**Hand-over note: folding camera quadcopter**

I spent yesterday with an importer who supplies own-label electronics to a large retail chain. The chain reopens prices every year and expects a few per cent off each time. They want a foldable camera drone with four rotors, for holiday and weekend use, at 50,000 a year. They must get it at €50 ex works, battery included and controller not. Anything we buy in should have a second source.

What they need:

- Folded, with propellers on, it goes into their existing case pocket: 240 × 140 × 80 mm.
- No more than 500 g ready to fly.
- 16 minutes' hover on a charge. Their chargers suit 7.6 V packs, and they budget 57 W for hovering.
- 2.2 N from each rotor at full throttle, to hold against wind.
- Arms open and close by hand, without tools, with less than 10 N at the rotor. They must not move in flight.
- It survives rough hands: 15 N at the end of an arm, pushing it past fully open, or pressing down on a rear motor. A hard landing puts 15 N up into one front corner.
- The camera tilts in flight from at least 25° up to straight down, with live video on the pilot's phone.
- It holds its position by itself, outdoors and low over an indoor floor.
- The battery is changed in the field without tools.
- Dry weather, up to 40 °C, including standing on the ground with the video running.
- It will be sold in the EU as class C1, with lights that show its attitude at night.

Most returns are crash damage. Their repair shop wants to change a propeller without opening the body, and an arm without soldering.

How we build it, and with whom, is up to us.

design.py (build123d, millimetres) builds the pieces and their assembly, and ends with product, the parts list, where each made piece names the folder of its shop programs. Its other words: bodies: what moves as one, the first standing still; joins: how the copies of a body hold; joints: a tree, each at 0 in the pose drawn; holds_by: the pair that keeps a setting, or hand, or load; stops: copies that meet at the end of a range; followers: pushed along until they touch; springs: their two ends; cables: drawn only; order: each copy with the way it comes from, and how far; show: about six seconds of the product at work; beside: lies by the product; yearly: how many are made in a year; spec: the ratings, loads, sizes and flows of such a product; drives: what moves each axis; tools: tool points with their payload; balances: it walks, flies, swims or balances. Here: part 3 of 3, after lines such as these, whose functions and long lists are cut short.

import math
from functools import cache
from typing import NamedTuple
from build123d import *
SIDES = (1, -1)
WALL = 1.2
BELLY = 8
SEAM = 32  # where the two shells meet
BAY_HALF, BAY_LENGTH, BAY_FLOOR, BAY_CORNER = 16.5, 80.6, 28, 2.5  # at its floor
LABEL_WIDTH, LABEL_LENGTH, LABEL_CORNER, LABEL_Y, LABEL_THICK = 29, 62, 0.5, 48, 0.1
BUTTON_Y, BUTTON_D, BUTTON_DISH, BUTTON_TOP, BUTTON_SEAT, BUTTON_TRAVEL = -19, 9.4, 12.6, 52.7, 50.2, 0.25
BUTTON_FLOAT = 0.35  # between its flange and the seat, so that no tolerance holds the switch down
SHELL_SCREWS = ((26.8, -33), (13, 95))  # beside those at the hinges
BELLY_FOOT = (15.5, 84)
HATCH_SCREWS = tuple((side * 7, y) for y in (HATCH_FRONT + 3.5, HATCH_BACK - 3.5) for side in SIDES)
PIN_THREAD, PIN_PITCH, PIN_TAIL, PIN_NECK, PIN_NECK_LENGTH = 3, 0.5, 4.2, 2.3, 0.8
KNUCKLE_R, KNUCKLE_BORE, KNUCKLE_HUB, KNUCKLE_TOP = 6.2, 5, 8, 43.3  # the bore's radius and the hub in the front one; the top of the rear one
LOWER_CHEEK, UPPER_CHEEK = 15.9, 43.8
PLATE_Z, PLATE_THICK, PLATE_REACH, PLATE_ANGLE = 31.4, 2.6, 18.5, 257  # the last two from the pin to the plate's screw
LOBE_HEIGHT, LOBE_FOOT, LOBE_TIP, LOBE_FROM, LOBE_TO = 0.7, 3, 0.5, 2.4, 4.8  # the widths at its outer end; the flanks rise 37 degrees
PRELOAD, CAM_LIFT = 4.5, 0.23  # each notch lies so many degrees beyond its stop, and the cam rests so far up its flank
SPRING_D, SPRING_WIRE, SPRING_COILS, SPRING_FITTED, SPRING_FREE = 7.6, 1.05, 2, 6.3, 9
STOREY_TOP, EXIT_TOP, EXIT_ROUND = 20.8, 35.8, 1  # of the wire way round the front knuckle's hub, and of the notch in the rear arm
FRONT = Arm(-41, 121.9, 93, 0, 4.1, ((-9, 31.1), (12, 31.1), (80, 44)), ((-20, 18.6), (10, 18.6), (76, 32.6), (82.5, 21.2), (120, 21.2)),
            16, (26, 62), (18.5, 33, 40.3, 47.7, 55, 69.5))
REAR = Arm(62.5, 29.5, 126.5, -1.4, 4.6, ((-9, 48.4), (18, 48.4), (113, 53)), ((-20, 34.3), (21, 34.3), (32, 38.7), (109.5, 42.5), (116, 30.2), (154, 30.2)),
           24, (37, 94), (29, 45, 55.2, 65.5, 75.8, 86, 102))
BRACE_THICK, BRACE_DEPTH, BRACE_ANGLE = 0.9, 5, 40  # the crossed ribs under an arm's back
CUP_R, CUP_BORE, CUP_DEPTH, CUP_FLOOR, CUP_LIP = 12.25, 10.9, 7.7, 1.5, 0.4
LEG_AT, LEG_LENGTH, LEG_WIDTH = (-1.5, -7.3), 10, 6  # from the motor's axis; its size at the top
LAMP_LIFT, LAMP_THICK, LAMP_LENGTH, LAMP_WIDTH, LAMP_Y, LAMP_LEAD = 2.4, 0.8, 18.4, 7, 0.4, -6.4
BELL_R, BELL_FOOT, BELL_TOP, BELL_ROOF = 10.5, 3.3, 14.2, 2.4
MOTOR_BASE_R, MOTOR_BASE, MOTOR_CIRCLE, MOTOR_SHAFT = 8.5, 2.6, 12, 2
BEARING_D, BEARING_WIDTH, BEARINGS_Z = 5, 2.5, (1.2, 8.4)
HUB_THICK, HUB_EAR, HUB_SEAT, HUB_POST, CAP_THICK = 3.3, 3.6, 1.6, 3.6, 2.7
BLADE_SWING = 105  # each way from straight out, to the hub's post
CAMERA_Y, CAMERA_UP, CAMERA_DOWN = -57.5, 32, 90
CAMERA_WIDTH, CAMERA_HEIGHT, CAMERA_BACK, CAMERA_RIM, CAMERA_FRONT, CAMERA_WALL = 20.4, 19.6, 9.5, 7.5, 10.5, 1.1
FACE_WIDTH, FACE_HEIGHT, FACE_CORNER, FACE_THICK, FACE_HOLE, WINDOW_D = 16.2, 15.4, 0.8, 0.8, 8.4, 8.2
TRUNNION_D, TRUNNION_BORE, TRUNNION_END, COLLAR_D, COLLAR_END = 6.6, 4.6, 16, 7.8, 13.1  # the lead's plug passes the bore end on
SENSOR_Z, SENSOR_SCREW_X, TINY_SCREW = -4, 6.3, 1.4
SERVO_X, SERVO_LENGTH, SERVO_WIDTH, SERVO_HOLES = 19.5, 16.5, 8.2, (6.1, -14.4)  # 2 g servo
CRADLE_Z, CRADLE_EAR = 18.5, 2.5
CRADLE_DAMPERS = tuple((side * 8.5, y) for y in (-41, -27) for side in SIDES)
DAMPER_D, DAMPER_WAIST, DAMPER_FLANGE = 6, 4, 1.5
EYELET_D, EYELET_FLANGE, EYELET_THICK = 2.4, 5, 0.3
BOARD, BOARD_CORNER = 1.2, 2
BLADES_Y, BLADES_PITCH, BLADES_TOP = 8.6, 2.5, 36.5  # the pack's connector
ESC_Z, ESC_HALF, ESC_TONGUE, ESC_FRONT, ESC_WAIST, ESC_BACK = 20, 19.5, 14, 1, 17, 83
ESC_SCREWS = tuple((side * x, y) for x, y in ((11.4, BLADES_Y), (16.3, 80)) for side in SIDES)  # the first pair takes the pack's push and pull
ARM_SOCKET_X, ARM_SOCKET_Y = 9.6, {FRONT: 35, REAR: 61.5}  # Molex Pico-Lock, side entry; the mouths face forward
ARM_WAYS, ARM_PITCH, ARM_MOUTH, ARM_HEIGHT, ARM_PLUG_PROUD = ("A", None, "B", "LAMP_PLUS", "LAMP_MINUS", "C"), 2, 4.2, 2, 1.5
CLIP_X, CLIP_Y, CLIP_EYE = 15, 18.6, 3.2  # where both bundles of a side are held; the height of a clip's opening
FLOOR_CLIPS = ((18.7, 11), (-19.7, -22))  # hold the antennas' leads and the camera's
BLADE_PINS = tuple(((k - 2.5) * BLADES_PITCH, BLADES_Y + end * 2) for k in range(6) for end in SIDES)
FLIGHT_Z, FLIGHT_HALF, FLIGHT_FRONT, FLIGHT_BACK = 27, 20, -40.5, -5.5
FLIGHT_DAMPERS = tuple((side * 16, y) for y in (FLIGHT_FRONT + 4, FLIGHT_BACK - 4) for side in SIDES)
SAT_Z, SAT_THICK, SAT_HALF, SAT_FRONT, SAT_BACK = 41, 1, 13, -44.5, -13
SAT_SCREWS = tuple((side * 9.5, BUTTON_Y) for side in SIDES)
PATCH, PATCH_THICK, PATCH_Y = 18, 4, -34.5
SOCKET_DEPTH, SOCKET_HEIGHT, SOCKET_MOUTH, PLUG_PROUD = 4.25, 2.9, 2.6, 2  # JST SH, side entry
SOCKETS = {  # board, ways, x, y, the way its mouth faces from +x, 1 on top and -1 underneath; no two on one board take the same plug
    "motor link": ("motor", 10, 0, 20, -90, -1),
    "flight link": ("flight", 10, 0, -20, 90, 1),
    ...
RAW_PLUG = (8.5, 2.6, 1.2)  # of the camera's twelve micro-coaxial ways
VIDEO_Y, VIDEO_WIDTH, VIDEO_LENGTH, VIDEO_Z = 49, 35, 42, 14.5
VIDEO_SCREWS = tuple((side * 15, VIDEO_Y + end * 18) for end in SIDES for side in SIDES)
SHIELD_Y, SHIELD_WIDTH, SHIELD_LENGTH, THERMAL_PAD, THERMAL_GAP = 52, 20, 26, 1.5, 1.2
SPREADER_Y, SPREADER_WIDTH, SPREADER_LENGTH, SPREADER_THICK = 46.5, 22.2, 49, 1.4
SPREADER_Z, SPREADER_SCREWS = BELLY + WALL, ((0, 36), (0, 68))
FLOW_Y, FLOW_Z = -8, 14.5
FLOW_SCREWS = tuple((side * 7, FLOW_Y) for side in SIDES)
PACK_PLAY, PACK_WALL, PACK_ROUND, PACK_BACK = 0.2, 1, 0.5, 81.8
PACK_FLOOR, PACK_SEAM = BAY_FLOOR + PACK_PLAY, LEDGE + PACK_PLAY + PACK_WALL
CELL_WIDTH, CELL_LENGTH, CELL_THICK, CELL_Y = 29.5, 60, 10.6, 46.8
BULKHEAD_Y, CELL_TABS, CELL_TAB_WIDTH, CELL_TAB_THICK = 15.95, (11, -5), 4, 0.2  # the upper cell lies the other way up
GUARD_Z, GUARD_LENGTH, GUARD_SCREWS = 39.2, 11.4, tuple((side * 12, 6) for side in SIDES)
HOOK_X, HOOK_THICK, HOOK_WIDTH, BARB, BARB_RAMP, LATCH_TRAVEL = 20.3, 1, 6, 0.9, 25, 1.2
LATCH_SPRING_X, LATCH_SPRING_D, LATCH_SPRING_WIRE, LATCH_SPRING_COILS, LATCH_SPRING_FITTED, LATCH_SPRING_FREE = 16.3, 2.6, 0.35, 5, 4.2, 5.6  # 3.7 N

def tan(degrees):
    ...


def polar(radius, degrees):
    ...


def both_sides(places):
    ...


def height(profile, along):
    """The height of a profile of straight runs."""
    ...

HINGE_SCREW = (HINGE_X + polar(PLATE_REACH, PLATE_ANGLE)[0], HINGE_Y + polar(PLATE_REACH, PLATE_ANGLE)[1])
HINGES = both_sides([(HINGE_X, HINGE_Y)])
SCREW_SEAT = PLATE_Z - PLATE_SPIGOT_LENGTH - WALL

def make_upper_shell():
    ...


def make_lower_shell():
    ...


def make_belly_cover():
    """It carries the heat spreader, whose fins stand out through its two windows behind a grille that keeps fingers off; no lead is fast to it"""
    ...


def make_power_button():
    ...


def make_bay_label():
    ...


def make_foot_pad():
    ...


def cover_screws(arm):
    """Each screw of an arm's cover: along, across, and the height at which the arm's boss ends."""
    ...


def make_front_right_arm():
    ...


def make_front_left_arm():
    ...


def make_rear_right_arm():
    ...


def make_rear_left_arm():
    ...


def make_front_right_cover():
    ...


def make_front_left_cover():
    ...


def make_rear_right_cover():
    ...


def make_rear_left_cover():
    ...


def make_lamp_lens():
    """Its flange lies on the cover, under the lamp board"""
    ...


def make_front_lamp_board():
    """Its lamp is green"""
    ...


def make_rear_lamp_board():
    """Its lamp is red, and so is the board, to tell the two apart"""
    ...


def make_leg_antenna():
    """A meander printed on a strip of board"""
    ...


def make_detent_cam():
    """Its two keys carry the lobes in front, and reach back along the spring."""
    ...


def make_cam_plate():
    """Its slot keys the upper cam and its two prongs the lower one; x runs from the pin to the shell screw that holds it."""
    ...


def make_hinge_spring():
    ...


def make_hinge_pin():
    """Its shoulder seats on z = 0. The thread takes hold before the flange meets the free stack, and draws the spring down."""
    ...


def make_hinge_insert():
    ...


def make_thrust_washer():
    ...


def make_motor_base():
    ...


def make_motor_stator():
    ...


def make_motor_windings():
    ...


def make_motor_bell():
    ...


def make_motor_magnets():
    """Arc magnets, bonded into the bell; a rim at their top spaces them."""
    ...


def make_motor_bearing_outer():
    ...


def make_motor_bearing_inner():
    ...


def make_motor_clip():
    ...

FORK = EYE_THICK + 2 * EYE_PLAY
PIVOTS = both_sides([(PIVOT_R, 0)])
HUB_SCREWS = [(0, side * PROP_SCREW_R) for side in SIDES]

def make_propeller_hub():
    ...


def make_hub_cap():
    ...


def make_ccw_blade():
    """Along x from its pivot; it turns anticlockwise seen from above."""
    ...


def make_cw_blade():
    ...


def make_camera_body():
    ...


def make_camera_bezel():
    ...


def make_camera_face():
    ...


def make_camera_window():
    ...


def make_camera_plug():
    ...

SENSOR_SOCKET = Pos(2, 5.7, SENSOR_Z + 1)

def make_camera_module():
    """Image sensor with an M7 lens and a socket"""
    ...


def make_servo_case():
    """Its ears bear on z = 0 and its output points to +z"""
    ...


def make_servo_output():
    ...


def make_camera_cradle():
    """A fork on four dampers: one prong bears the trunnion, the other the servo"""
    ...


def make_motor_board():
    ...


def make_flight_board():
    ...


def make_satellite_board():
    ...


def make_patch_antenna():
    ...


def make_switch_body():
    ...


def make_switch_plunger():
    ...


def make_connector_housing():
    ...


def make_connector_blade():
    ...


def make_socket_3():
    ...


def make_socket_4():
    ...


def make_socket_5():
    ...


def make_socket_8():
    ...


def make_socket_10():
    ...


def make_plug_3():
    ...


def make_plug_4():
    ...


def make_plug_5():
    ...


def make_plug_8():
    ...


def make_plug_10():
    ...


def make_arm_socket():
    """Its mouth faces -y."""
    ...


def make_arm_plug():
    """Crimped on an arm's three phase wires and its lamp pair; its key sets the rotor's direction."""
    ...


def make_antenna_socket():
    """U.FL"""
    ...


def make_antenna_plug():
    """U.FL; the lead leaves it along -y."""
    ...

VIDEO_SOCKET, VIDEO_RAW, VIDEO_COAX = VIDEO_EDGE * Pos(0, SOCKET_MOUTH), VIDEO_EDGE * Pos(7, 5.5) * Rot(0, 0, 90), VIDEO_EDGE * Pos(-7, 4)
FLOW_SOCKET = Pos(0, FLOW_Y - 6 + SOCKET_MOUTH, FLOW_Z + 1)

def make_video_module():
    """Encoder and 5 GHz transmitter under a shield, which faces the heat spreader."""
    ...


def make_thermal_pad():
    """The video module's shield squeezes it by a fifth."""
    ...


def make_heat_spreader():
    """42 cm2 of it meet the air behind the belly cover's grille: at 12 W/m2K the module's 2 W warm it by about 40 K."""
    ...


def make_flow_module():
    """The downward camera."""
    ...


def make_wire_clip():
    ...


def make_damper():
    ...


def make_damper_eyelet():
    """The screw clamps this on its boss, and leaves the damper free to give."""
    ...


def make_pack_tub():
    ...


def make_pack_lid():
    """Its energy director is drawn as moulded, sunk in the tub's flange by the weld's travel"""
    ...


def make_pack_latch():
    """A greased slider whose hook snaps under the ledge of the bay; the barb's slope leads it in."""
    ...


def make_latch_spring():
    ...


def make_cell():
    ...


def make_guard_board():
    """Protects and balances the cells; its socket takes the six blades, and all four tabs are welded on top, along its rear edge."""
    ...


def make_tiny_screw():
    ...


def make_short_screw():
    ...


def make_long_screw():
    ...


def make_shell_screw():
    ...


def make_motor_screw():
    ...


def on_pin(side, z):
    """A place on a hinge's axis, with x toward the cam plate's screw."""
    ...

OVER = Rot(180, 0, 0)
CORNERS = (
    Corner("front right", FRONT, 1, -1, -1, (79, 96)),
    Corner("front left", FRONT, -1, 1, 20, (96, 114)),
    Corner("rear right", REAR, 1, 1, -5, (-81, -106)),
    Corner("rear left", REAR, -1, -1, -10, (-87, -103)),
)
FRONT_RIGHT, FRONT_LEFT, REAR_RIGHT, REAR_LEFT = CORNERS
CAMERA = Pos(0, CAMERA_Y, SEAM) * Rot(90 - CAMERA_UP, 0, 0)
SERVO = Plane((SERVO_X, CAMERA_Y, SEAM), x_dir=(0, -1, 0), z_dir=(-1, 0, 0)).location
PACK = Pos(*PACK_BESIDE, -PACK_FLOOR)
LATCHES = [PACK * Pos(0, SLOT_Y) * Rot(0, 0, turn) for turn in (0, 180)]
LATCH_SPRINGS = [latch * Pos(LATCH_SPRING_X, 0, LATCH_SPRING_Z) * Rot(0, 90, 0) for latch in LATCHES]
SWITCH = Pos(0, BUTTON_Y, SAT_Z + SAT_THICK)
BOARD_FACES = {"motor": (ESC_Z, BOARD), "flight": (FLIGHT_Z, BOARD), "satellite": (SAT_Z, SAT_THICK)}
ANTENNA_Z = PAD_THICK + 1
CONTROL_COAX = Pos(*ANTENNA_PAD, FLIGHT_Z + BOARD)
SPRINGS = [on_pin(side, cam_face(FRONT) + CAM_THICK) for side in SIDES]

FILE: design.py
def at(places, z, turn=Pos()):
    return [Pos(x, y, z) * turn for x, y in places]


def socket_place(name):
    board, _, x, y, facing, face = SOCKETS[name]
    z, thick = BOARD_FACES[board]
    return Pos(x, y, z + thick * (face > 0)) * Rot(0, 0, facing + 90) * Rot(0, 180 * (face < 0), 0)


def sockets(ways):
    return [socket_place(name) for name in SOCKETS if SOCKETS[name][1] == ways]


def cover_screw_places(corner):
    return [corner.on_arm(along, across, z - WALL - LAMP_THICK * (along > corner.arm.length)) * OVER for along, across, z in cover_screws(corner.arm)]


if __name__ == "__main__":
    bearing_places = [c.motor * Pos(0, 0, z) for c in CORNERS for z in BEARINGS_Z]
    damper_places = at(CRADLE_DAMPERS, CRADLE_Z) + at(FLIGHT_DAMPERS, FLIGHT_Z)
    copies = lambda piece, places: [place * piece for place in places]
    motor_screw, short_screw, long_screw, tiny_screw = make_motor_screw(), make_short_screw(), make_long_screw(), make_tiny_screw()
    assembly = Compound(children=[
        make_lower_shell(),  # Lower shell-1
        make_upper_shell(),  # Upper shell-1
        make_belly_cover(),  # Belly cover-1
        Pos(0, BUTTON_Y) * make_power_button(),  # Power button-1
        Pos(0, LABEL_Y, BAY_FLOOR) * make_bay_label(),  # Bay label-1
        *copies(make_foot_pad(), [c.in_cup(*LEG_AT, 0) for c in CORNERS[:2]] + at(both_sides([BELLY_FOOT]), 0, Rot(0, 0, 90))),  # Foot pad
        *copies(make_shell_screw(), at(both_sides([HINGE_SCREW, *SHELL_SCREWS]), SCREW_SEAT, OVER)),  # Shell screw
        *copies(short_screw, at(HATCH_SCREWS, BELLY, OVER)),  # Belly screw
        FRONT_RIGHT.hinge * make_front_right_arm(),  # Front right arm-1
        FRONT_LEFT.hinge * make_front_left_arm(),  # Front left arm-1
        REAR_RIGHT.hinge * make_rear_right_arm(),  # Rear right arm-1
        REAR_LEFT.hinge * make_rear_left_arm(),  # Rear left arm-1
        FRONT_RIGHT.hinge * make_front_right_cover(),  # Front right cover-1
        FRONT_LEFT.hinge * make_front_left_cover(),  # Front left cover-1
        REAR_RIGHT.hinge * make_rear_right_cover(),  # Rear right cover-1
        REAR_LEFT.hinge * make_rear_left_cover(),  # Rear left cover-1
        *copies(short_screw, [place for c in CORNERS for place in cover_screw_places(c)]),  # Cover screw
        *copies(make_lamp_lens(), [c.in_cup(0, LAMP_Y, c.arm.sole) for c in CORNERS]),  # Lamp lens
        *copies(make_front_lamp_board(), [c.in_cup(0, LAMP_Y, c.arm.sole + LAMP_LIFT) for c in CORNERS[:2]]),  # Front lamp board
        *copies(make_rear_lamp_board(), [c.in_cup(0, LAMP_Y, c.arm.sole + LAMP_LIFT) for c in CORNERS[2:]]),  # Rear lamp board
        *copies(make_leg_antenna(), [c.in_cup(*LEG_AT, ANTENNA_Z) for c in CORNERS[:2]]),  # Leg antenna
        *copies(make_hinge_insert(), at(HINGES, LOWER_CHEEK)),  # Hinge insert
        *copies(make_hinge_pin(), at(HINGES, LOWER_CHEEK)),  # Hinge pin
        *copies(make_thrust_washer(), at(HINGES, LOWER_CHEEK)),  # Thrust washer
        *copies(make_cam_plate(), [on_pin(side, PLATE_Z) for side in SIDES]),  # Cam plate
        *copies(make_detent_cam(), [c.cam for c in CORNERS]),  # Detent cam
        *copies(make_hinge_spring(), SPRINGS),  # Hinge spring
        *copies(make_motor_base(), [c.motor for c in CORNERS]),  # Motor base
        *copies(make_motor_stator(), [c.motor for c in CORNERS]),  # Motor stator
        *copies(make_motor_windings(), [c.motor for c in CORNERS]),  # Motor windings
        *copies(make_motor_bearing_outer(), bearing_places),  # Motor bearing outer ring
        *copies(make_motor_bearing_inner(), bearing_places),  # Motor bearing inner ring
        *copies(make_motor_bell(), [c.rotor for c in CORNERS]),  # Motor bell
        *copies(make_motor_magnets(), [c.rotor for c in CORNERS]),  # Motor magnets
        *copies(make_motor_clip(), [c.rotor for c in CORNERS]),  # Motor clip
        *copies(motor_screw, [c.motor * place for c in CORNERS for place in at([polar(MOTOR_CIRCLE / 2, 45 + 90 * k) for k in range(4)], -CUP_FLOOR, OVER)]),  # Motor screw
        *copies(make_propeller_hub(), [c.seat for c in CORNERS]),  # Propeller hub
        *copies(motor_screw, [c.seat * place for c in CORNERS for place in at(HUB_SCREWS, HUB_SEAT)]),  # Hub screw
        *copies(make_cw_blade(), [place for c in CORNERS if c.spin < 0 for place in c.pivots]),  # CW blade
        *copies(make_ccw_blade(), [place for c in CORNERS if c.spin > 0 for place in c.pivots]),  # CCW blade
        *copies(make_hub_cap(), [c.seat * Pos(0, 0, HUB_THICK + FORK) for c in CORNERS]),  # Hub cap
        *copies(short_screw, [c.seat * place for c in CORNERS for place in at(PIVOTS, HUB_THICK + FORK + WALL)]),  # Blade screw
        CAMERA * make_camera_body(),  # Camera body-1
        CAMERA * make_camera_bezel(),  # Camera bezel-1
        CAMERA * Pos(0, 0, CAMERA_FRONT - FACE_THICK) * make_camera_face(),  # Camera face-1
        CAMERA * Pos(0, 0, CAMERA_FRONT - FACE_THICK) * make_camera_window(),  # Camera window-1
        CAMERA * make_camera_module(),  # Camera module-1
        *copies(tiny_screw, [CAMERA * place for place in at(both_sides([(SENSOR_SCREW_X, 0)]), SENSOR_Z + 1)]),  # Camera screw
        make_camera_cradle(),  # Camera cradle-1
        SERVO * make_servo_case(),  # Servo case-1
        SERVO * Rot(0, 0, CAMERA_UP - 90) * make_servo_output(),  # Servo output-1
        *copies(tiny_screw, [SERVO * place for place in at([(x, 0) for x in SERVO_HOLES], -1, OVER)]),  # Servo screw
        *copies(make_damper(), damper_places),  # Damper
        *copies(make_damper_eyelet(), damper_places),  # Damper eyelet
        *copies(long_screw, [place * Pos(0, 0, BOARD + DAMPER_FLANGE + EYELET_THICK) for place in damper_places]),  # Damper screw
        Pos(0, 0, ESC_Z) * make_motor_board(),  # Motor board-1
        *copies(short_screw, at(ESC_SCREWS, ESC_Z + BOARD)),  # Motor board screw
        *copies(make_wire_clip(), at(both_sides([(CLIP_X, CLIP_Y)]), ESC_Z + BOARD) + at(FLOOR_CLIPS, BELLY + WALL)),  # Wire clip
        Pos(0, BLADES_Y, ESC_Z + BOARD) * make_connector_housing(),  # Connector housing-1
        *copies(make_connector_blade(), at([(x, BLADES_Y) for x, _ in BLADE_PINS[::2]], ESC_Z + BOARD)),  # Connector blade
        Pos(0, 0, FLIGHT_Z) * make_flight_board(),  # Flight board-1
        Pos(0, 0, SAT_Z) * make_satellite_board(),  # Satellite board-1
        *copies(short_screw, at(SAT_SCREWS, SAT_Z, OVER)),  # Satellite board screw
        Pos(0, PATCH_Y, SAT_Z + SAT_THICK) * make_patch_antenna(),  # Patch antenna-1
        SWITCH * make_switch_body(),  # Switch body-1
        SWITCH * make_switch_plunger(),  # Switch plunger-1
        socket_place("servo") * make_socket_3(),  # Socket 3-1
        socket_place("flow") * make_socket_4(),  # Socket 4-1
        socket_place("video") * make_socket_5(),  # Socket 5-1
        *copies(make_socket_8(), sockets(8)),  # Socket 8
        *copies(make_socket_10(), sockets(10)),  # Socket 10
        socket_place("servo") * make_plug_3(),  # Plug 3-1
        *copies(make_plug_4(), [socket_place("flow"), FLOW_SOCKET]),  # Plug 4
        *copies(make_plug_5(), [socket_place("video"), VIDEO_SOCKET]),  # Plug 5
        *copies(make_plug_8(), sockets(8)),  # Plug 8
        *copies(make_plug_10(), sockets(10)),  # Plug 10
        *copies(make_arm_socket(), [c.socket for c in CORNERS]),  # Arm socket
        *copies(make_arm_plug(), [c.socket for c in CORNERS]),  # Arm plug
        CONTROL_COAX * make_antenna_socket(),  # Antenna socket-1
        *copies(make_antenna_plug(), [VIDEO_COAX, CONTROL_COAX]),  # Antenna plug
        *copies(make_camera_plug(), [CAMERA * SENSOR_SOCKET, VIDEO_RAW]),  # Camera plug
        Pos(0, SPREADER_Y, SPREADER_Z) * make_heat_spreader(),  # Heat spreader-1
        *copies(short_screw, at(SPREADER_SCREWS, SPREADER_Z + SPREADER_THICK)),  # Spreader screw
        Pos(0, SHIELD_Y, SPREADER_Z + SPREADER_THICK) * make_thermal_pad(),  # Thermal pad-1
        make_video_module(),  # Video module-1
        *copies(short_screw, at(VIDEO_SCREWS, VIDEO_Z + 1)),  # Video screw
        make_flow_module(),  # Flow module-1

        *copies(short_screw, at(FLOW_SCREWS, FLOW_Z + 1)),  # Flow screw
        PACK * make_pack_tub(),  # Pack tub-1
        PACK * make_pack_lid(),  # Pack lid-1
        *copies(make_cell(), [PACK * Pos(0, CELL_Y, PACK_FLOOR + PACK_WALL + k * CELL_THICK) for k in range(2)]),  # Cell
        PACK * make_guard_board(),  # Guard board-1
        *copies(short_screw, [PACK * place for place in at(GUARD_SCREWS, GUARD_Z + 1)]),  # Guard screw
        *copies(make_pack_latch(), LATCHES),  # Pack latch
        *copies(make_latch_spring(), LATCH_SPRINGS),  # Latch spring
    ])


# ---------------------------------------------------------------- cables

# The leads that cross a hinge have fine strands in silicone, and none bends tighter than three diameters
PHASE_WIRE, THIN_LEAD, CAMERA_LEAD = 1.1, 0.8, 1.1  # 24 AWG; ribbon, pair or coax; twelve micro-coaxial cores
LANE, ESC_TOP, FLOOR_Z = 1.15, ESC_Z + BOARD, BELLY + WALL + CLIP_EYE  # wires side by side
LOOP_END, LOOP_HEADING = (11, 3), 128  # where a front arm's free loop ends, and its way from there


def xyz(place):
    return [round(v, 3) for v in (place.position if isinstance(place, Location) else place)]


def rounded(corners, bend):
    """Straight runs between corners (body, point), each corner rounded."""
    points = [Vector(point) for _, point in corners]
    ways = [(b - a).normalized() for a, b in zip(points, points[1:])]
    legs = [(b - a).length for a, b in zip(points, points[1:])]
    needs = [0, *(bend * tan(a.get_angle(b) / 2) for a, b in zip(ways, ways[1:])), 0]
    shares = [min(1, 0.97 * leg / max(a + b, 0.1)) for leg, a, b in zip(legs, needs, needs[1:])]
    through = [[corners[0][0], xyz(points[0]), xyz(ways[0])]]
    for k in range(1, len(points) - 1):
        reach = max(needs[k] * min(shares[k - 1], shares[k]), 0.3)
        through += [[corners[k][0], xyz(points[k] + way * step), xyz(way)] for way, step in ((ways[k - 1], -reach), (ways[k], reach))]
    return [*through, [corners[-1][0], xyz(points[-1]), xyz(ways[-1])]]


def cable(d, finish, *runs, bend=7):
    """From one run of corners to the next it hangs free."""
    return {"d": d, "finish": finish, "through": [point for run in runs for point in rounded(run, bend)]}


def in_frame(*points, side=1):
    return [("frame", (side * x, y, z)) for x, y, z in points]


def in_arm(corner, *points):
    return [(f"{corner.name} arm", corner.on_arm(*point).position) for point in points]


def from_plug(place, straight, back=(0, -SOCKET_MOUTH - PLUG_PROUD, SOCKET_HEIGHT / 2)):
    """Straight out of a plug, whose lead leaves it at back."""
    x, y, z = back
    way = Vector(x, y).normalized()
    return in_frame(*((place * Pos(Vector(back) + way * run)).position for run in (0, straight)))


def down_the_bar(arm, lane):
    """The wires lie one under another, below the braces and beside the cover's bosses."""
    across, depth = arm.offset + arm.half - (2.15 if lane < 3 else 1.85), BRACE_DEPTH + 0.6 + 1.08 * lane
    return [(along, across, height(arm.top, along) - depth) for along in (arm.screws[1] + 4, arm.screws[0] - 2.5)]


def under_the_wall(lane):
    """A rear arm's wires leave it side by side, close to its pin; the fold frees 3 to 5 of the span that hangs from here."""
    z, across, along = EXIT_TOP - 0.65, -3 + 1.1 * lane, 6.6 + 1.6 * lane
    return [(26, across / 2, 41.5 - 1.1 * lane), (19, across, z), (along + (3.9 - across) / tan(50), across, z), (along, 3.9, z)]


def round_the_pin(z, outer, dip=1.3):
    """A front arm's wires pass behind its hub into a free loop of 25: a flat S when the arm is open, it rolls into a U as the arm folds."""
    across, radius = (1.9, KNUCKLE_HUB / 2 + 1.6) if outer else (0.9, KNUCKLE_HUB / 2 + 0.55)
    return [(9, across, z), (3.5, radius, z - 0.3), (0, radius, z - dip)]


def loop_end(z, aside=0):
    (x, y), (dx, dy) = LOOP_END, polar(3.5, LOOP_HEADING)
    return [(x + aside, y + aside, z), (x + aside + dx, y + aside + dy, z)]


def way_x(way):
    return (ARM_WAYS.index(way) - (len(ARM_WAYS) - 1) / 2) * ARM_PITCH


def arm_lead(corner, d, finish, start, lane, across):
    """From a motor or a lamp down its arm, free across the hinge, and through the clip to the arm's plug; across is its way there."""
    arm, side = corner.arm, corner.side
    clip, row = CLIP_X + side * across / 2, ESC_TOP + CLIP_EYE + (0.6 if arm is REAR else -0.65)
    plug_x, plug_y, plug_z = ARM_SOCKET_X + side * across, ARM_SOCKET_Y[arm] - ARM_MOUTH - ARM_PLUG_PROUD, ESC_TOP + ARM_HEIGHT / 2
    if arm is FRONT:
        root = round_the_pin(STOREY_TOP - 0.8 - 1.1 * lane, True) if lane < 3 else round_the_pin(STOREY_TOP - 0.8, False)
        loop, leave = loop_end(row + 1.45 - 1.1 * lane) if lane < 3 else loop_end(row + 0.35, 0.8), CLIP_Y + 3.6
    else:
        rank = sum(side * other > side * across for other in (*map(way_x, "ABC"), LAMP_WAY))
        root, x = under_the_wall(rank), 22 - LANE * rank
        loop, leave = [(x, 3.5, row + 5), (x, 3.5, row), (x, 10.5, row)], plug_y - 10
    inside = [*loop, (clip, CLIP_Y - 3.6, row), (clip, leave, row), (plug_x, plug_y - 2.6, plug_z), (plug_x, plug_y, plug_z)]
    return cable(d, finish, in_arm(corner, *start, *down_the_bar(arm, lane), *root), in_frame(*inside, side=side))


def phase_wire(corner, k):
    arm = corner.arm
    start = [(arm.length - run, arm.offset + (k - 1) * 1.3, arm.cup - CUP_DEPTH + 1.5) for run in (MOTOR_BASE_R, 16)]
    return arm_lead(corner, PHASE_WIRE, ("red rubber", "black rubber", "white rubber")[k], start, k, way_x("ABC"[k]))


LAMP_WAY = (way_x("LAMP_PLUS") + way_x("LAMP_MINUS")) / 2


def lamp_lead(corner):
    arm = corner.arm
    lamp = (arm.length + LAMP_LEAD, arm.offset + LAMP_Y)
    start = [(*lamp, arm.sole + LAMP_LIFT + LAMP_THICK), (*lamp, arm.cup - 13), (arm.length - 16, arm.offset + 1, arm.cup - 9.5)]
    return arm_lead(corner, THIN_LEAD, "yellow rubber", start, 3, LAMP_WAY)


COAX_BACK, RAW_BACK = (0, -3, 1.5), (-RAW_PLUG[0] / 2, 0, 1 + RAW_PLUG[2] / 2)


def antenna_lead(corner):
    """The right leg's antenna serves the video module, the left one's the control receiver."""
    leg_at = (FRONT.length + LEG_AT[0], LEG_AT[1])
    start = [(*leg_at, ANTENNA_Z + 17), (*leg_at, 29), (FRONT.length - 9, -1.5, 31.5), (FRONT.length - 17, 0, 33.6)]
    if corner.side > 0:
        inside = in_frame((14, 5, 15), (12.8, 7.1, 15), (16.2, 10, FLOOR_Z), (16.2, 20.5, FLOOR_Z)) + from_plug(VIDEO_COAX, 3, COAX_BACK)[::-1]
    else:
        x, y = FLOOR_CLIPS[1]
        inside = in_frame((-18.8, -5, 14), (x, -13, FLOOR_Z), (x, y - 6, FLOOR_Z), (x - 2.3, y - 6, 21), (x - 2.3, y - 6, FLIGHT_Z + BOARD + COAX_BACK[2])) + from_plug(CONTROL_COAX, 3, COAX_BACK)[::-1]
    return cable(THIN_LEAD, "grey rubber", in_arm(corner, *start, *down_the_bar(FRONT, 3.8), *round_the_pin(STOREY_TOP - 2.5, False, 0.4)), inside, bend=4)


def signal_leads():
    """Three ribbons go down behind the flight board. The satellite ribbon lies in an S of 60, on which the upper shell lifts 45."""
    behind, between = FLIGHT_BACK + 2.1, (FLIGHT_Z + BOARD + SAT_Z) / 2
    down = lambda name, z: from_plug(socket_place(name), behind - SOCKETS[name][3] - SOCKET_MOUTH - PLUG_PROUD) + in_frame((SOCKETS[name][2], behind, z))
    up, under = from_plug(socket_place("flight satellite"), 8.4), from_plug(socket_place("satellite"), 7.9)[::-1]
    fold = in_frame(*((x, y, between) for _, (x, y, _) in (up[-1], under[0])))
    flow = from_plug(FLOW_SOCKET, 5)[::-1]
    socket_at = (SENSOR_SOCKET * Pos(RAW_BACK)).position
    in_camera = [("camera", (CAMERA * Pos(point)).position) for point in (socket_at, socket_at + (-3.4, 0, 0), (-7.6, 0, 0), (-TRUNNION_END - 0.5, 0, 0))]
    along_floor = in_frame((-23.5, CAMERA_Y, SEAM), (-22, -46, 25), (-19.5, -36, FLOOR_Z), (-17.3, -27, FLOOR_Z), (-17.3, -19, FLOOR_Z), (-12.3, -13, FLOOR_Z), (-12.3, -3, FLOOR_Z),
                           (-15.5, 4, FLOOR_Z), (-15.5, 20.5, FLOOR_Z))
    return [
        *(cable(THIN_LEAD, "grey rubber", ribbon, bend=3) for ribbon in (
            down("flight link", 17.5) + in_frame((0, 8, 17.5)) + from_plug(socket_place("motor link"), 3)[::-1],
            down("video", 17) + from_plug(VIDEO_SOCKET, 14)[::-1],
            down("flow", 22.8) + in_frame((0, flow[0][1][1], 22.8)) + flow,
            up + fold + under,
        )),
        cable(THIN_LEAD, "orange rubber", from_plug(socket_place("servo"), 4.5) + in_frame((22.8, -37, 31), (26.5, -41.5, SEAM), (26.5, CAMERA_Y + SERVO_LENGTH - SERVO_WIDTH / 2, SEAM))),
        cable(CAMERA_LEAD, "black rubber", in_camera + along_floor + from_plug(VIDEO_RAW, 3.5, RAW_BACK)[::-1]),
    ]


def pack_leads():
    """Both flat tabs of each cell pass behind the guard board and fold onto its top, where it puts the two cells in series."""
    behind, top = BLADES_Y + GUARD_LENGTH / 2 + 0.6, GUARD_Z + 1 + CELL_TAB_THICK / 2
    way = lambda x, z: [(x, CELL_Y - CELL_LENGTH / 2, z), (x, behind, z), (x, behind, top), (x, behind - 3.2, top)]
    return [cable(CELL_TAB_THICK, "nickel", in_frame(*((PACK * Pos(*point)).position for point in way(side * x, PACK_FLOOR + PACK_WALL + (k + 0.5) * CELL_THICK))))
            for k, side in enumerate(SIDES) for x in CELL_TABS]


# ---------------------------------------------------------------- the product

UP, DOWN, FORWARD = [0, 0, 1], [0, 0, -1], [0, -1, 0]
GREY, BLACK = "#5a5654 plastic", "#161616 plastic"
MOTOR = "brushless outrunner motor 1806, 1700 KV, 7.6 V, 6 A, shaft 2, N42SH magnets"
SERVO_NAME = "sub-micro servo 2 g, 5 V, 0.03 N m, plastic gears 250:1 and potentiometer"
SWITCH_NAME = "tactile switch 6 x 6 x 5, surface mount, 1.6 N"
CONNECTOR = "battery blade connector, 6 ways, 2.5 pitch, 10 A a blade"


def made(name, material, finish, **more):
    return {name: {"folder": name.lower().replace(" ", "_"), "material": material, "finish": finish, **more}}


def bought(name, what, material, finish, grams, **more):
    return {name: {"bought": what, "material": material, "finish": finish, "grams": grams, **more}}


def m2_holes(places, low, high):
    return [{"male": False, "d": 2, "pitch": 0.4, "from": [*place, low], "to": [*place, high]} for place in places]


def named(piece, count, first=1):
    return [f"{piece}-{k}" for k in range(first, first + count)]


def of(corner, piece, each=1):
    """A corner's copies of a piece that every corner has."""
    return named(piece, each, CORNERS.index(corner) * each + 1)


def own(corner, piece):
    return f"{corner.name.capitalize()} {piece}-1"


def blades_of(corner):
    return named("CCW blade" if corner.spin > 0 else "CW blade", 2, 1 if corner.arm is FRONT else 3)


def lamp_board_of(corner):
    return named("Front lamp board" if corner.arm is FRONT else "Rear lamp board", 1, SIDES.index(corner.side) + 1)


def stator_of(c):
    return [*of(c, "Motor base"), *of(c, "Motor stator"), *of(c, "Motor windings"), *of(c, "Motor bearing outer ring", 2)]


def bell_of(c):
    return [*of(c, "Motor bell"), *of(c, "Motor magnets"), *of(c, "Motor clip"), *of(c, "Motor bearing inner ring", 2)]


def socket_copy(name, piece="Socket"):
    ways = SOCKETS[name][1]
    return f"{piece} {ways}-{[other for other in SOCKETS if SOCKETS[other][1] == ways].index(name) + 1}"


def put(copies, way=None, travel=30):
    step = {"put": [copies] if isinstance(copies, str) else list(copies)}
    return {**step, "from": xyz(way), "travel": travel} if way else step


def plug_step(name):
    return put(socket_copy(name, "Plug"), (*polar(1, SOCKETS[name][4]), 0), 4)


def socket_steps(board):
    return [put(socket_copy(name), (0, 0, SOCKETS[name][5]), 10) for name in SOCKETS if SOCKETS[name][0] == board]


def hinge_steps(side):
    """The keys of both cams stand in the cam plate while the spring is still free; the pin then draws the stack together."""
    k, (front, rear) = SIDES.index(side) + 1, (c for c in CORNERS if c.side == side)
    stack = (f"Thrust washer-{k}", f"@{front.name} arm", of(front, "Detent cam"), f"Hinge spring-{k}", f"Cam plate-{k}", of(rear, "Detent cam"), f"@{rear.name} arm", f"Hinge pin-{k}")
    return [put(piece, UP, 40) for piece in stack]


def arm_steps(c):
    leg_parts = [put(of(c, "Leg antenna"), UP), put(of(c, "Foot pad"), DOWN, 10)] if c.arm is FRONT else []
    return [
        {"group": f"{c.name} cover", "steps": [put(own(c, "cover")), *leg_parts, put(of(c, "Lamp lens"), UP), put(lamp_board_of(c), UP)]},
        {"group": f"{c.name} arm", "steps": [put(own(c, "arm")), put(stator_of(c) + bell_of(c), UP), put(of(c, "Motor screw", 4), DOWN), put(f"@{c.name} cover", DOWN), put(of(c, "Cover screw", 3), DOWN)]},
    ]


def propeller_steps(c):
    """Where the folded blades overlap, the one whose trailing edge lies underneath goes on first."""
    lower_first = blades_of(c)[:: c.spin * (-1 if c.arm is FRONT else 1)]
    return [put(of(c, "Propeller hub"), UP), put(of(c, "Hub screw", 2), UP), *(put(blade, UP) for blade in lower_first),
            put(of(c, "Hub cap"), UP), put(of(c, "Blade screw", 2), UP)]


def blade_out(corner, k):
    """How far a blade swings until it stands straight out from its hub."""
    return (corner.hub + 180 * k - corner.blades[k] + 180) % 360 - 180


def blade_range(corner, k):
    return [blade_out(corner, k) - BLADE_SWING, blade_out(corner, k) + BLADE_SWING]


def rotor_stowed(corner):
    """The turn that lays a propeller's folded blades along its arm."""
    inward = 180 + (corner.arm.angle if corner.side > 0 else 180 - corner.arm.angle)
    return (inward - sum(corner.blades) / 2 + 180) % 360 - 180


def rear_of(corner):
    return REAR_RIGHT if corner.side > 0 else REAR_LEFT


def fold_stops(c):
    """Open, an arm bears on its shell. Folded, a rear arm lies against the tail and a front arm's cup against the rear arm."""
    opened, folded = ("Lower shell-1", own(c, "arm")) if c.arm is FRONT else ("Upper shell-1", "Upper shell-1")
    return [{"joint": f"{c.name} fold", "at": 0, "between": [own(c, "arm"), opened]}, {"joint": f"{c.name} fold", "at": c.arm.fold, "between": [folded, own(rear_of(c), "cover")]}]


def corner_joints(c):
    pin, name, rear = xyz(c.on_arm(0, 0, SEAM)), c.name, rear_of(c)
    first = {f"{rear.name} fold": REAR.fold} if c.arm is FRONT else {}
    stowed = {f"{other.name} rotor": rotor_stowed(other) for other in dict.fromkeys((rear, c))}
    return [
        {"name": f"{name} fold", "type": "hinge", "on": "frame", "moves": f"{name} arm", "at": pin, "axis": [0, 0, c.side], "range": [0, c.arm.fold],
         "after": {**stowed, **first}, "lifted": c.arm is FRONT, "holds_by": [*of(c, "Detent cam"), own(c, "arm")]},
        {"name": f"{name} detent", "type": "slide", "on": "frame", "moves": f"{name} cam", "at": xyz(c.cam), "axis": UP if c.arm is FRONT else DOWN, "range": [-CAM_LIFT, LOBE_HEIGHT - CAM_LIFT + 0.1]},
        {"name": f"{name} rotor", "type": "hinge", "on": f"{name} arm", "moves": f"{name} rotor", "at": xyz(c.motor), "axis": UP},
        *({"name": f"{name} blade {k + 1}", "type": "hinge", "on": f"{name} rotor", "moves": f"{name} blade {k + 1}", "at": xyz(c.pivots[k]), "axis": UP,
           "range": blade_range(c, k), "after": {f"{name} blade {2 - k}": blade_out(c, 1 - k)}, "holds_by": "load"} for k in range(2)),
    ]


OPTICAL = xyz((CAMERA * Pos(0, 0, 1)).position - CAMERA.position)
SPIN_UP = 360

product = {
    "name": "Folding camera quadcopter",
    "yearly": 50000,
    "pieces": {
        **made("Lower shell", "PC-ABS", GREY), **made("Upper shell", "PC-ABS", GREY), **made("Belly cover", "PC-ABS", GREY), **made("Power button", "ABS", GREY),
        **made("Bay label", "PET", "#9a9691 plastic"), **made("Foot pad", "rubber", "black rubber"),
        **{name: piece for c in CORNERS for part, material in (("arm", "PA6-GF30"), ("cover", "PC-ABS")) for name, piece in made(own(c, part)[:-2], material, GREY).items()},
        **made("Lamp lens", "PC", "clear"), **made("Front lamp board", "FR4", "green"), **made("Rear lamp board", "FR4", "red plastic"),
        **made("Cam plate", "acetal (POM)", BLACK), **made("Detent cam", "acetal (POM)", "white plastic"), **made("Hinge spring", "spring steel", "steel"),
        **made("Propeller hub", "PA6-GF30", BLACK), **made("Hub cap", "PA6-GF30", BLACK), **made("CW blade", "PA6-GF30", BLACK), **made("CCW blade", "PA6-GF30", BLACK),
        **made("Camera body", "ABS", GREY), **made("Camera bezel", "ABS", GREY), **made("Camera face", "PC", "#08080a plastic"), **made("Camera window", "PC", "smoked clear"),
        **made("Camera cradle", "ABS", BLACK), **made("Heat spreader", "aluminium 6063-T6", "black anodised"),
        **made("Motor board", "FR4", "black"), **made("Flight board", "FR4", "green"), **made("Satellite board", "FR4", "green"),
        **made("Pack tub", "PC-ABS V0", GREY), **made("Pack lid", "PC-ABS V0", GREY), **made("Pack latch", "acetal (POM)", GREY), **made("Latch spring", "spring steel", "steel"),
        **made("Hinge pin", "bolt steel 23MnB4", "zinc steel", threads=[{"male": True, "d": PIN_THREAD, "pitch": PIN_PITCH, "from": [0, 0, -PIN_NECK_LENGTH], "to": [0, 0, -PIN_TAIL]}]),
        "Hinge insert": {"bought": "INSERT M3x4"},
        "Thrust washer": {"bought": "NYLON M4"},
        "Shell screw": {"bought": "TAPPING 2x10"},
        **{f"{use} screw": {"bought": "TAPPING 1.7x6", "finish": "blackened steel"} for use in ("Belly", "Cover", "Blade", "Motor board", "Satellite board", "Video", "Spreader", "Flow", "Guard")},
        "Damper screw": {"bought": "TAPPING 1.7x8"},
        **{f"{use} screw": {"bought": "TAPPING 1.4x4"} for use in ("Camera", "Servo")},
        **{f"{use} screw": {"bought": "ISO7045 M2x4 with locking patch to DIN 267-27", "finish": "blackened steel"} for use in ("Motor", "Hub")},
        **bought("Motor base", MOTOR, "aluminium", "black anodised", 1.9, threads=m2_holes([polar(MOTOR_CIRCLE / 2, 45 + 90 * k) for k in range(4)], 0, MOTOR_BASE)),
        **bought("Motor stator", MOTOR, "electrical steel", "dark green paint", 5.1),
        **bought("Motor windings", MOTOR, "copper", "copper", 4.2),
        **bought("Motor bearing outer ring", MOTOR, "bearing steel", "steel", 0.2),
        **bought("Motor bearing inner ring", MOTOR, "bearing steel", "steel", 0.1),
        **bought("Motor bell", MOTOR, "aluminium and steel", "aluminium", 6.3, threads=m2_holes(HUB_SCREWS, BELL_TOP, BELL_TOP - BELL_ROOF)),
        **bought("Motor magnets", MOTOR, "neodymium", "nickel", 1.3),
        **bought("Motor clip", MOTOR, "spring steel", "steel", 0.02),
        **bought("Servo case", SERVO_NAME, "ABS", BLACK, 2), **bought("Servo output", SERVO_NAME, "acetal", "white plastic", 0.1),
        **bought("Camera module", "2K two-lane MIPI camera module with M7 lens, 0.6 W", "FR4 and glass", BLACK, 2.5),
        **bought("Video module", "MIPI video encoder and 5 GHz Wi-Fi module, 5 V 2 W", "FR4", "blue plastic", 8),
        **bought("Flow module", "optical-flow camera module, 5 V 0.2 W", "FR4 and glass", BLACK, 1.5),
        **bought("Thermal pad", "self-adhesive thermal gap pad 19 x 25 x 1.5", "silicone", "light blue rubber", 1.6),
        **bought("Leg antenna", "dual-band meander antenna 2.4 and 5 GHz for a coaxial lead", "FR4", BLACK, 0.06),
        **bought("Patch antenna", "ceramic satellite patch antenna 18 x 18 x 4, surface mount", "ceramic", "#d9b99b plastic", 6),
        **bought("Switch body", SWITCH_NAME, "PA6", BLACK, 0.25), **bought("Switch plunger", SWITCH_NAME, "acetal", "grey plastic", 0.03),
        **bought("Connector housing", CONNECTOR, "PA6", BLACK, 1.7), **bought("Connector blade", CONNECTOR, "brass", "nickel", 0.55),
        **{name: piece for ways in (3, 4, 5, 8, 10) for part in ("Socket", "Plug") for name, piece in bought(f"{part} {ways}", f"JST SH {part.lower()}, {ways} ways, 1 A", "PA6", "white plastic", 0.02 * ways).items()},
        **bought("Arm socket", "Molex Pico-Lock 2.0 socket, 6 ways, 5.5 A", "PA6", BLACK, 0.4), **bought("Arm plug", "Molex Pico-Lock 2.0 plug, 6 ways, 5.5 A", "PA6", BLACK, 0.2),
        **bought("Antenna socket", "U.FL socket", "brass", "gold", 0.02), **bought("Antenna plug", "U.FL plug for 0.81 coax", "brass", "gold", 0.04),
        **bought("Camera plug", "micro-coaxial plug, 12 ways, 0.4 pitch", "PA6 and brass", "nickel", 0.08),
        **bought("Wire clip", "self-adhesive nylon cable clamp 8 x 2.6", "PA6", "white plastic", 0.06),
        **bought("Damper", "silicone damping grommet 6 x 4.2 for a 4 mm hole", "silicone", "blue rubber", 0.1),
        **bought("Damper eyelet", "flanged grommet eyelet 2.4 x 4.5", "brass", "brass", 0.11),
        **bought("Cell", "lithium polymer pouch cell 3.8 V 2200 mAh 15 C, 10.6 x 29.5 x 60", "lithium polymer", "aluminium", 42),
        **bought("Guard board", "2S 25 A protection and balance board with thermistor and 6-way blade socket", "FR4", "green plastic", 6),
    },
    "bodies": {
        "frame": ["Lower shell-1"],
        **{f"{c.name} arm": [own(c, "arm"), own(c, "cover"), *of(c, "Cover screw", 3), *of(c, "Lamp lens"), *lamp_board_of(c), *stator_of(c), *of(c, "Motor screw", 4),
                             *(of(c, "Leg antenna") + of(c, "Foot pad") if c.arm is FRONT else [])] for c in CORNERS},
        **{f"{c.name} cam": of(c, "Detent cam") for c in CORNERS},
        **{f"{c.name} rotor": [*bell_of(c), *of(c, "Propeller hub"), *of(c, "Hub screw", 2), *of(c, "Hub cap"), *of(c, "Blade screw", 2)] for c in CORNERS},
        **{f"{c.name} blade {k + 1}": [blades_of(c)[k]] for c in CORNERS for k in range(2)},
        "camera": ["Camera body-1", "Camera bezel-1", "Camera face-1", "Camera window-1", "Camera module-1", *named("Camera screw", 2), "Camera plug-1", "Servo output-1"],
        "button": ["Power button-1", "Switch plunger-1"],
        **{f"latch {k}": [f"Pack latch-{k}"] for k in (1, 2)},
    },
    "joins": [
        ["Bay label-1", "Upper shell-1", "glue"],
        *([pad, "Lower shell-1", "glue"] for pad in named("Foot pad", 2, 3)),
        *([*of(c, piece), own(c, "cover"), "glue"] for c in CORNERS[:2] for piece in ("Foot pad", "Leg antenna")),
        ["Camera bezel-1", "Camera body-1", "glue"], ["Camera face-1", "Camera bezel-1", "glue"], ["Camera window-1", "Camera bezel-1", "glue"],
        ["Servo output-1", "Camera body-1", "press"],
        *([blade, into, how] for blade in named("Connector blade", 6) for into, how in (("Connector housing-1", "press"), ("Motor board-1", "solder"))),
        ["Patch antenna-1", "Satellite board-1", "solder"], ["Switch body-1", "Satellite board-1", "solder"],
        *([socket_copy(name), f"{SOCKETS[name][0].capitalize()} board-1", "solder"] for name in SOCKETS),
        *([socket_copy(name, "Plug"), socket_copy(name), "press"] for name in SOCKETS),  # a plug has a friction lock, and pulls out by hand
        ["Plug 5-2", "Video module-1", "press"], ["Plug 4-2", "Flow module-1", "press"],
        *(join for c in CORNERS for join in ([*of(c, "Arm socket"), "Motor board-1", "solder"], [*of(c, "Arm plug"), *of(c, "Arm socket"), "press"])),
        ["Antenna socket-1", "Flight board-1", "solder"], ["Antenna plug-1", "Video module-1", "press"], ["Antenna plug-2", "Antenna socket-1", "press"],
        ["Camera plug-1", "Camera module-1", "press"], ["Camera plug-2", "Video module-1", "press"],
        *([insert, "Lower shell-1", "press"] for insert in named("Hinge insert", 2)),  # set hot, by their knurls
        *([pin, "Upper shell-1", "press"] for pin in named("Hinge pin", 2)),  # on crush ribs
        *([clip, on, "glue"] for first, on in ((1, "Motor board-1"), (3, "Lower shell-1")) for clip in named("Wire clip", 2, first)),
        ["Thermal pad-1", "Heat spreader-1", "glue"],
        ["Cell-1", "Pack tub-1", "glue"], ["Cell-2", "Cell-1", "glue"], ["Pack lid-1", "Pack tub-1", "weld"],  # double-sided tape; an ultrasonic weld on the lid's ridge
    ],
    "joints": [
        *(joint for c in CORNERS for joint in corner_joints(c)),
        {"name": "camera tilt", "type": "hinge", "on": "frame", "moves": "camera", "at": xyz(CAMERA), "axis": [1, 0, 0], "range": [0, CAMERA_UP + CAMERA_DOWN]},
        # The button only lies on the plunger, which the switch's own spring lifts, and floats above it alone
        {"name": "power button", "type": "slide", "on": "frame", "moves": "button", "at": [0, BUTTON_Y, BUTTON_TOP], "axis": DOWN, "range": [-BUTTON_FLOAT, BUTTON_TRAVEL],
         "holds_by": ["Switch plunger-1", "Switch body-1"]},
        *({"name": f"latch {k + 1}", "type": "slide", "on": "frame", "moves": f"latch {k + 1}", "at": xyz(LATCH_SPRINGS[k]), "axis": [-side, 0, 0], "range": [0, LATCH_TRAVEL]} for k, side in enumerate(SIDES)),
    ],
    "stops": [
        *(stop for c in CORNERS for stop in fold_stops(c)),
        *({"joint": f"{c.name} blade {k + 1}", "at": end, "between": [blades_of(c)[k], *of(c, "Propeller hub")]} for c in CORNERS for k in range(2) for end in blade_range(c, k)),
        {"joint": "power button", "at": -BUTTON_FLOAT, "between": ["Power button-1", "Upper shell-1"]},
        {"joint": "power button", "at": BUTTON_TRAVEL, "between": ["Switch plunger-1", "Switch body-1"]},
        *({"joint": f"latch {k}", "at": end, "between": [f"Pack latch-{k}", "Pack tub-1"]} for k in (1, 2) for end in (0, LATCH_TRAVEL)),
    ],
    "followers": [{"joint": f"{c.name} detent", "between": [*of(c, "Detent cam"), own(c, "arm")], "toward": -1} for c in CORNERS],
    "springs": [
        *({"copy": f"Hinge spring-{k + 1}", "from": [f"{CORNERS[k].name} cam", xyz(place)], "to": [f"{CORNERS[k + 2].name} cam", xyz(place * Pos(0, 0, SPRING_FITTED))]} for k, place in enumerate(SPRINGS)),
        *({"copy": f"Latch spring-{k + 1}", "from": ["frame", xyz(place)], "to": [f"latch {k + 1}", xyz(place * Pos(0, 0, LATCH_SPRING_FITTED))]} for k, place in enumerate(LATCH_SPRINGS)),
    ],
    "drives": [
        # 1700 KV gives 0.0056 N m an ampere: 0.02 at 3.6 A, 0.028 at 5 A; 9500 rpm under the propeller's load
        *({"joint": f"{c.name} rotor", "by": [*of(c, "Motor stator"), *of(c, "Motor magnets")], "rated": 0.02, "peak": 0.028, "speed": 57000} for c in CORNERS),
        {"joint": "camera tilt", "by": ["Servo case-1", "Servo output-1"], "rated": 0.01, "peak": 0.03, "speed": 30},
    ],
    "tools": [{"on": "Camera window-1", "at": xyz(CAMERA * Pos(0, 0, CAMERA_FRONT)), "payload_kg": 0}],
    "balances": True,
    "beside": ["Pack tub-1"],
    # Rails
    #   VBAT 7.6 V, 7.5 A hovering, 22 A at most: two cells > guard board > three 10 A blades a pole > planes of the motor board.
    #     The return passes a 1 milliohm shunt, whose amplifier tells the four controllers to hold the sum under 22 A
    #   FUSED 7.6 V, 0.8 A: VBAT > 2 A fuse on the motor board > two ways of the link ribbon
    #   VSW 7.6 V, 0.8 A: FUSED > push-button controller and its transistor on the flight board
    #   5 V, 1 A: VSW > step-down converter on the flight board > servo, video module with the camera, flow camera
    #   3.3 V, 0.1 A: 5 V > regulator on the flight board > processor, sensors, receiver and satellite board
    #   3.3 V, 0.04 A: VSW > link ribbon > regulator on the motor board > the four motor controllers
    # Loads and inputs
    #   each motor, 5 A peak: three half bridges with gate drivers on the motor board, the arm's plug, three 24 AWG wires; back EMF stands in for an encoder
    #   each lamp, 20 mA: VBAT > a resettable fuse of the lamps' own > the arm's plug and a pair > a second such fuse > link ribbon > a transistor on the flight board, which flashes all four together
    #   servo, 0.3 A: the flight board's three-way socket; camera: MIPI, clock, I2C and supply in a micro-coaxial lead through the hollow trunnion to the video module
    #   video module and flow camera: ribbons of five and four ways to the flight board; antennas: a coaxial lead with a U.FL plug through each front arm
    #   power button, satellite receiver and compass: the satellite ribbon. Held for 2 s, the button drops VSW whatever the processor does;
    #     the motor controllers then lose their supply, and resistors hold every bridge off
    "cables": [
        *(phase_wire(c, k) for c in CORNERS for k in range(3)), *(lamp_lead(c) for c in CORNERS), *(antenna_lead(c) for c in CORNERS[:2]), *signal_leads(), *pack_leads(),
    ],
    "order": [
        *(step for c in CORNERS for step in arm_steps(c)),
        # The camera's lead goes through the trunnion and the cradle's eye with its plug on
        {"group": "camera", "steps": [put("Camera body-1"), put("Camera module-1", OPTICAL), put(named("Camera screw", 2), OPTICAL),
                                      *(put(f"Camera {piece}-1", OPTICAL) for piece in ("plug", "bezel", "face", "window"))]},
        {"group": "cradle", "steps": [put("Camera cradle-1"), put(named("Damper", 4), UP, 10), put(named("Damper eyelet", 4), UP, 10), {"put": ["@camera"], "path": [[3.2, 0, 0], [0, 0, 30]]},
                                      put(["Servo case-1", "Servo output-1"], (1, 0, 0), 15), put(named("Servo screw", 2), (1, 0, 0), 15)]},
        # The link and satellite ribbons are plugged at one end on the bench, and at the other when the flight board is in place
        {"group": "motor board", "steps": [put("Motor board-1"), put(["Connector housing-1", *named("Connector blade", 6)], UP), put(named("Arm socket", 4), UP, 10),
                                           *socket_steps("motor"), plug_step("motor link")]},
        {"group": "flight board", "steps": [put("Flight board-1"), *socket_steps("flight"), put("Antenna socket-1", UP, 10), put(named("Damper", 4, 5), UP, 10), put(named("Damper eyelet", 4, 5), UP, 10)]},
        {"group": "satellite board", "steps": [put("Satellite board-1"), put("Patch antenna-1", UP), put(["Switch body-1", "Switch plunger-1"], UP), *socket_steps("satellite"), plug_step("satellite")]},
        {"group": "upper shell", "steps": [put("Upper shell-1"), put("Power button-1", DOWN), put("@satellite board", DOWN), put(named("Satellite board screw", 2), DOWN), put("Bay label-1", UP)]},
        {"group": "belly", "steps": [put("Belly cover-1"), put("Heat spreader-1", UP), put(named("Spreader screw", 2), UP), put("Thermal pad-1", UP)]},
        *({"group": f"latch {k}", "steps": [put(f"Pack latch-{k}"), put(f"Latch spring-{k}", (-side, 0, 0), 10)]} for k, side in enumerate(SIDES, 1)),
        # The tabs are welded on the guard board's top while the pack is open
        {"group": "pack", "steps": [put("Pack tub-1"), put("Guard board-1", UP), put(named("Guard screw", 2), UP), put("Cell-1", UP), put("Cell-2", UP),
                                    *({"put": [f"@latch {k}"], "path": [[-side * (BARB + 0.05), 0, 0], [0, 0, 20]]} for k, side in enumerate(SIDES, 1)), put("Pack lid-1", UP)]},
        put("Lower shell-1"), put(named("Hinge insert", 2), UP), put(named("Foot pad", 2, 3), DOWN, 10), put(named("Wire clip", 2, 3), UP),
        put("Video module-1", UP), put(named("Video screw", 4), UP), put("Flow module-1", UP), put(named("Flow screw", 2), UP), put("Plug 4-2", FORWARD, 4),
        put("@motor board", UP), put(named("Motor board screw", 4), UP), put(named("Wire clip", 2), UP),
        put("@cradle", UP), put(named("Damper screw", 4), UP), put("@flight board", UP), put(named("Damper screw", 4, 5), UP),
        {"put": ["Plug 5-1"], "path": [[0, SOCKET_MOUTH + 0.45, 0], [0, 0, 10]]}, *map(plug_step, ("flight link", "flow", "servo")),
        *(step for side in SIDES for step in hinge_steps(side)),
        {"put": named("Arm plug", 4), "path": [[0, -ARM_MOUTH - 0.4, 0], [0, 0, 20]]}, put("Antenna plug-2", UP),
        plug_step("flight satellite"), put("@upper shell", UP), put(named("Shell screw", 6), DOWN, 40),
        put("Plug 5-2", FORWARD, 4), put("Camera plug-2", DOWN, 10), put("Antenna plug-1", DOWN, 10), put("@belly", DOWN), put(named("Belly screw", 4), DOWN),
        *(step for c in CORNERS for step in propeller_steps(c)),
        put("@pack", UP),
    ],
    "show": [
        {"move": {f"{c.name} rotor": rotor_stowed(c) for c in CORNERS}, "seconds": 0.5},
        {"move": {f"{c.name} fold": REAR.fold for c in CORNERS[2:]}, "seconds": 0.4},
        {"move": {f"{c.name} fold": FRONT.fold for c in CORNERS[:2]}, "seconds": 0.8},
        {"move": {f"{c.name} fold": 0 for c in CORNERS[:2]}, "seconds": 0.8},
        {"move": {f"{c.name} fold": 0 for c in CORNERS[2:]}, "seconds": 0.4},
        {"move": {"power button": BUTTON_TRAVEL}, "seconds": 0.2},
        {"move": {"power button": 0}, "light": True, "seconds": 0.2},
        {"move": {**{f"{c.name} rotor": c.spin * SPIN_UP for c in CORNERS}, **{f"{c.name} blade {k + 1}": blade_out(c, k) for c in CORNERS for k in range(2)}}, "seconds": 0.9},
        {"move": {**{f"{c.name} rotor": c.spin * 4 * SPIN_UP for c in CORNERS}, "camera tilt": CAMERA_UP + CAMERA_DOWN}, "seconds": 1.5, "steady": True},
        {"move": {**{f"{c.name} rotor": c.spin * 6 * SPIN_UP for c in CORNERS}, "camera tilt": CAMERA_UP}, "seconds": 1, "steady": True},
    ],
    "spec": {
        "grams": 410, "volts": 7.6, "watts": 57, "run_hours": 0.27,
        "loads": [  # a rotor's full thrust, a hand that forces an arm against its stop, a hard landing, a hand on a rear motor; the left side mirrors the right
            *({"on": of(c, "Propeller hub")[0], "newtons": 2.2, "way": UP} for c in (FRONT_RIGHT, REAR_RIGHT)),
            *({"joint": f"{c.name} fold", "newtons": 15} for c in (FRONT_RIGHT, REAR_RIGHT)),
            {"on": "Foot pad-1", "newtons": 15, "way": UP}, {"on": of(REAR_RIGHT, "Motor base")[0], "newtons": 15, "way": DOWN},
        ],
    },
}
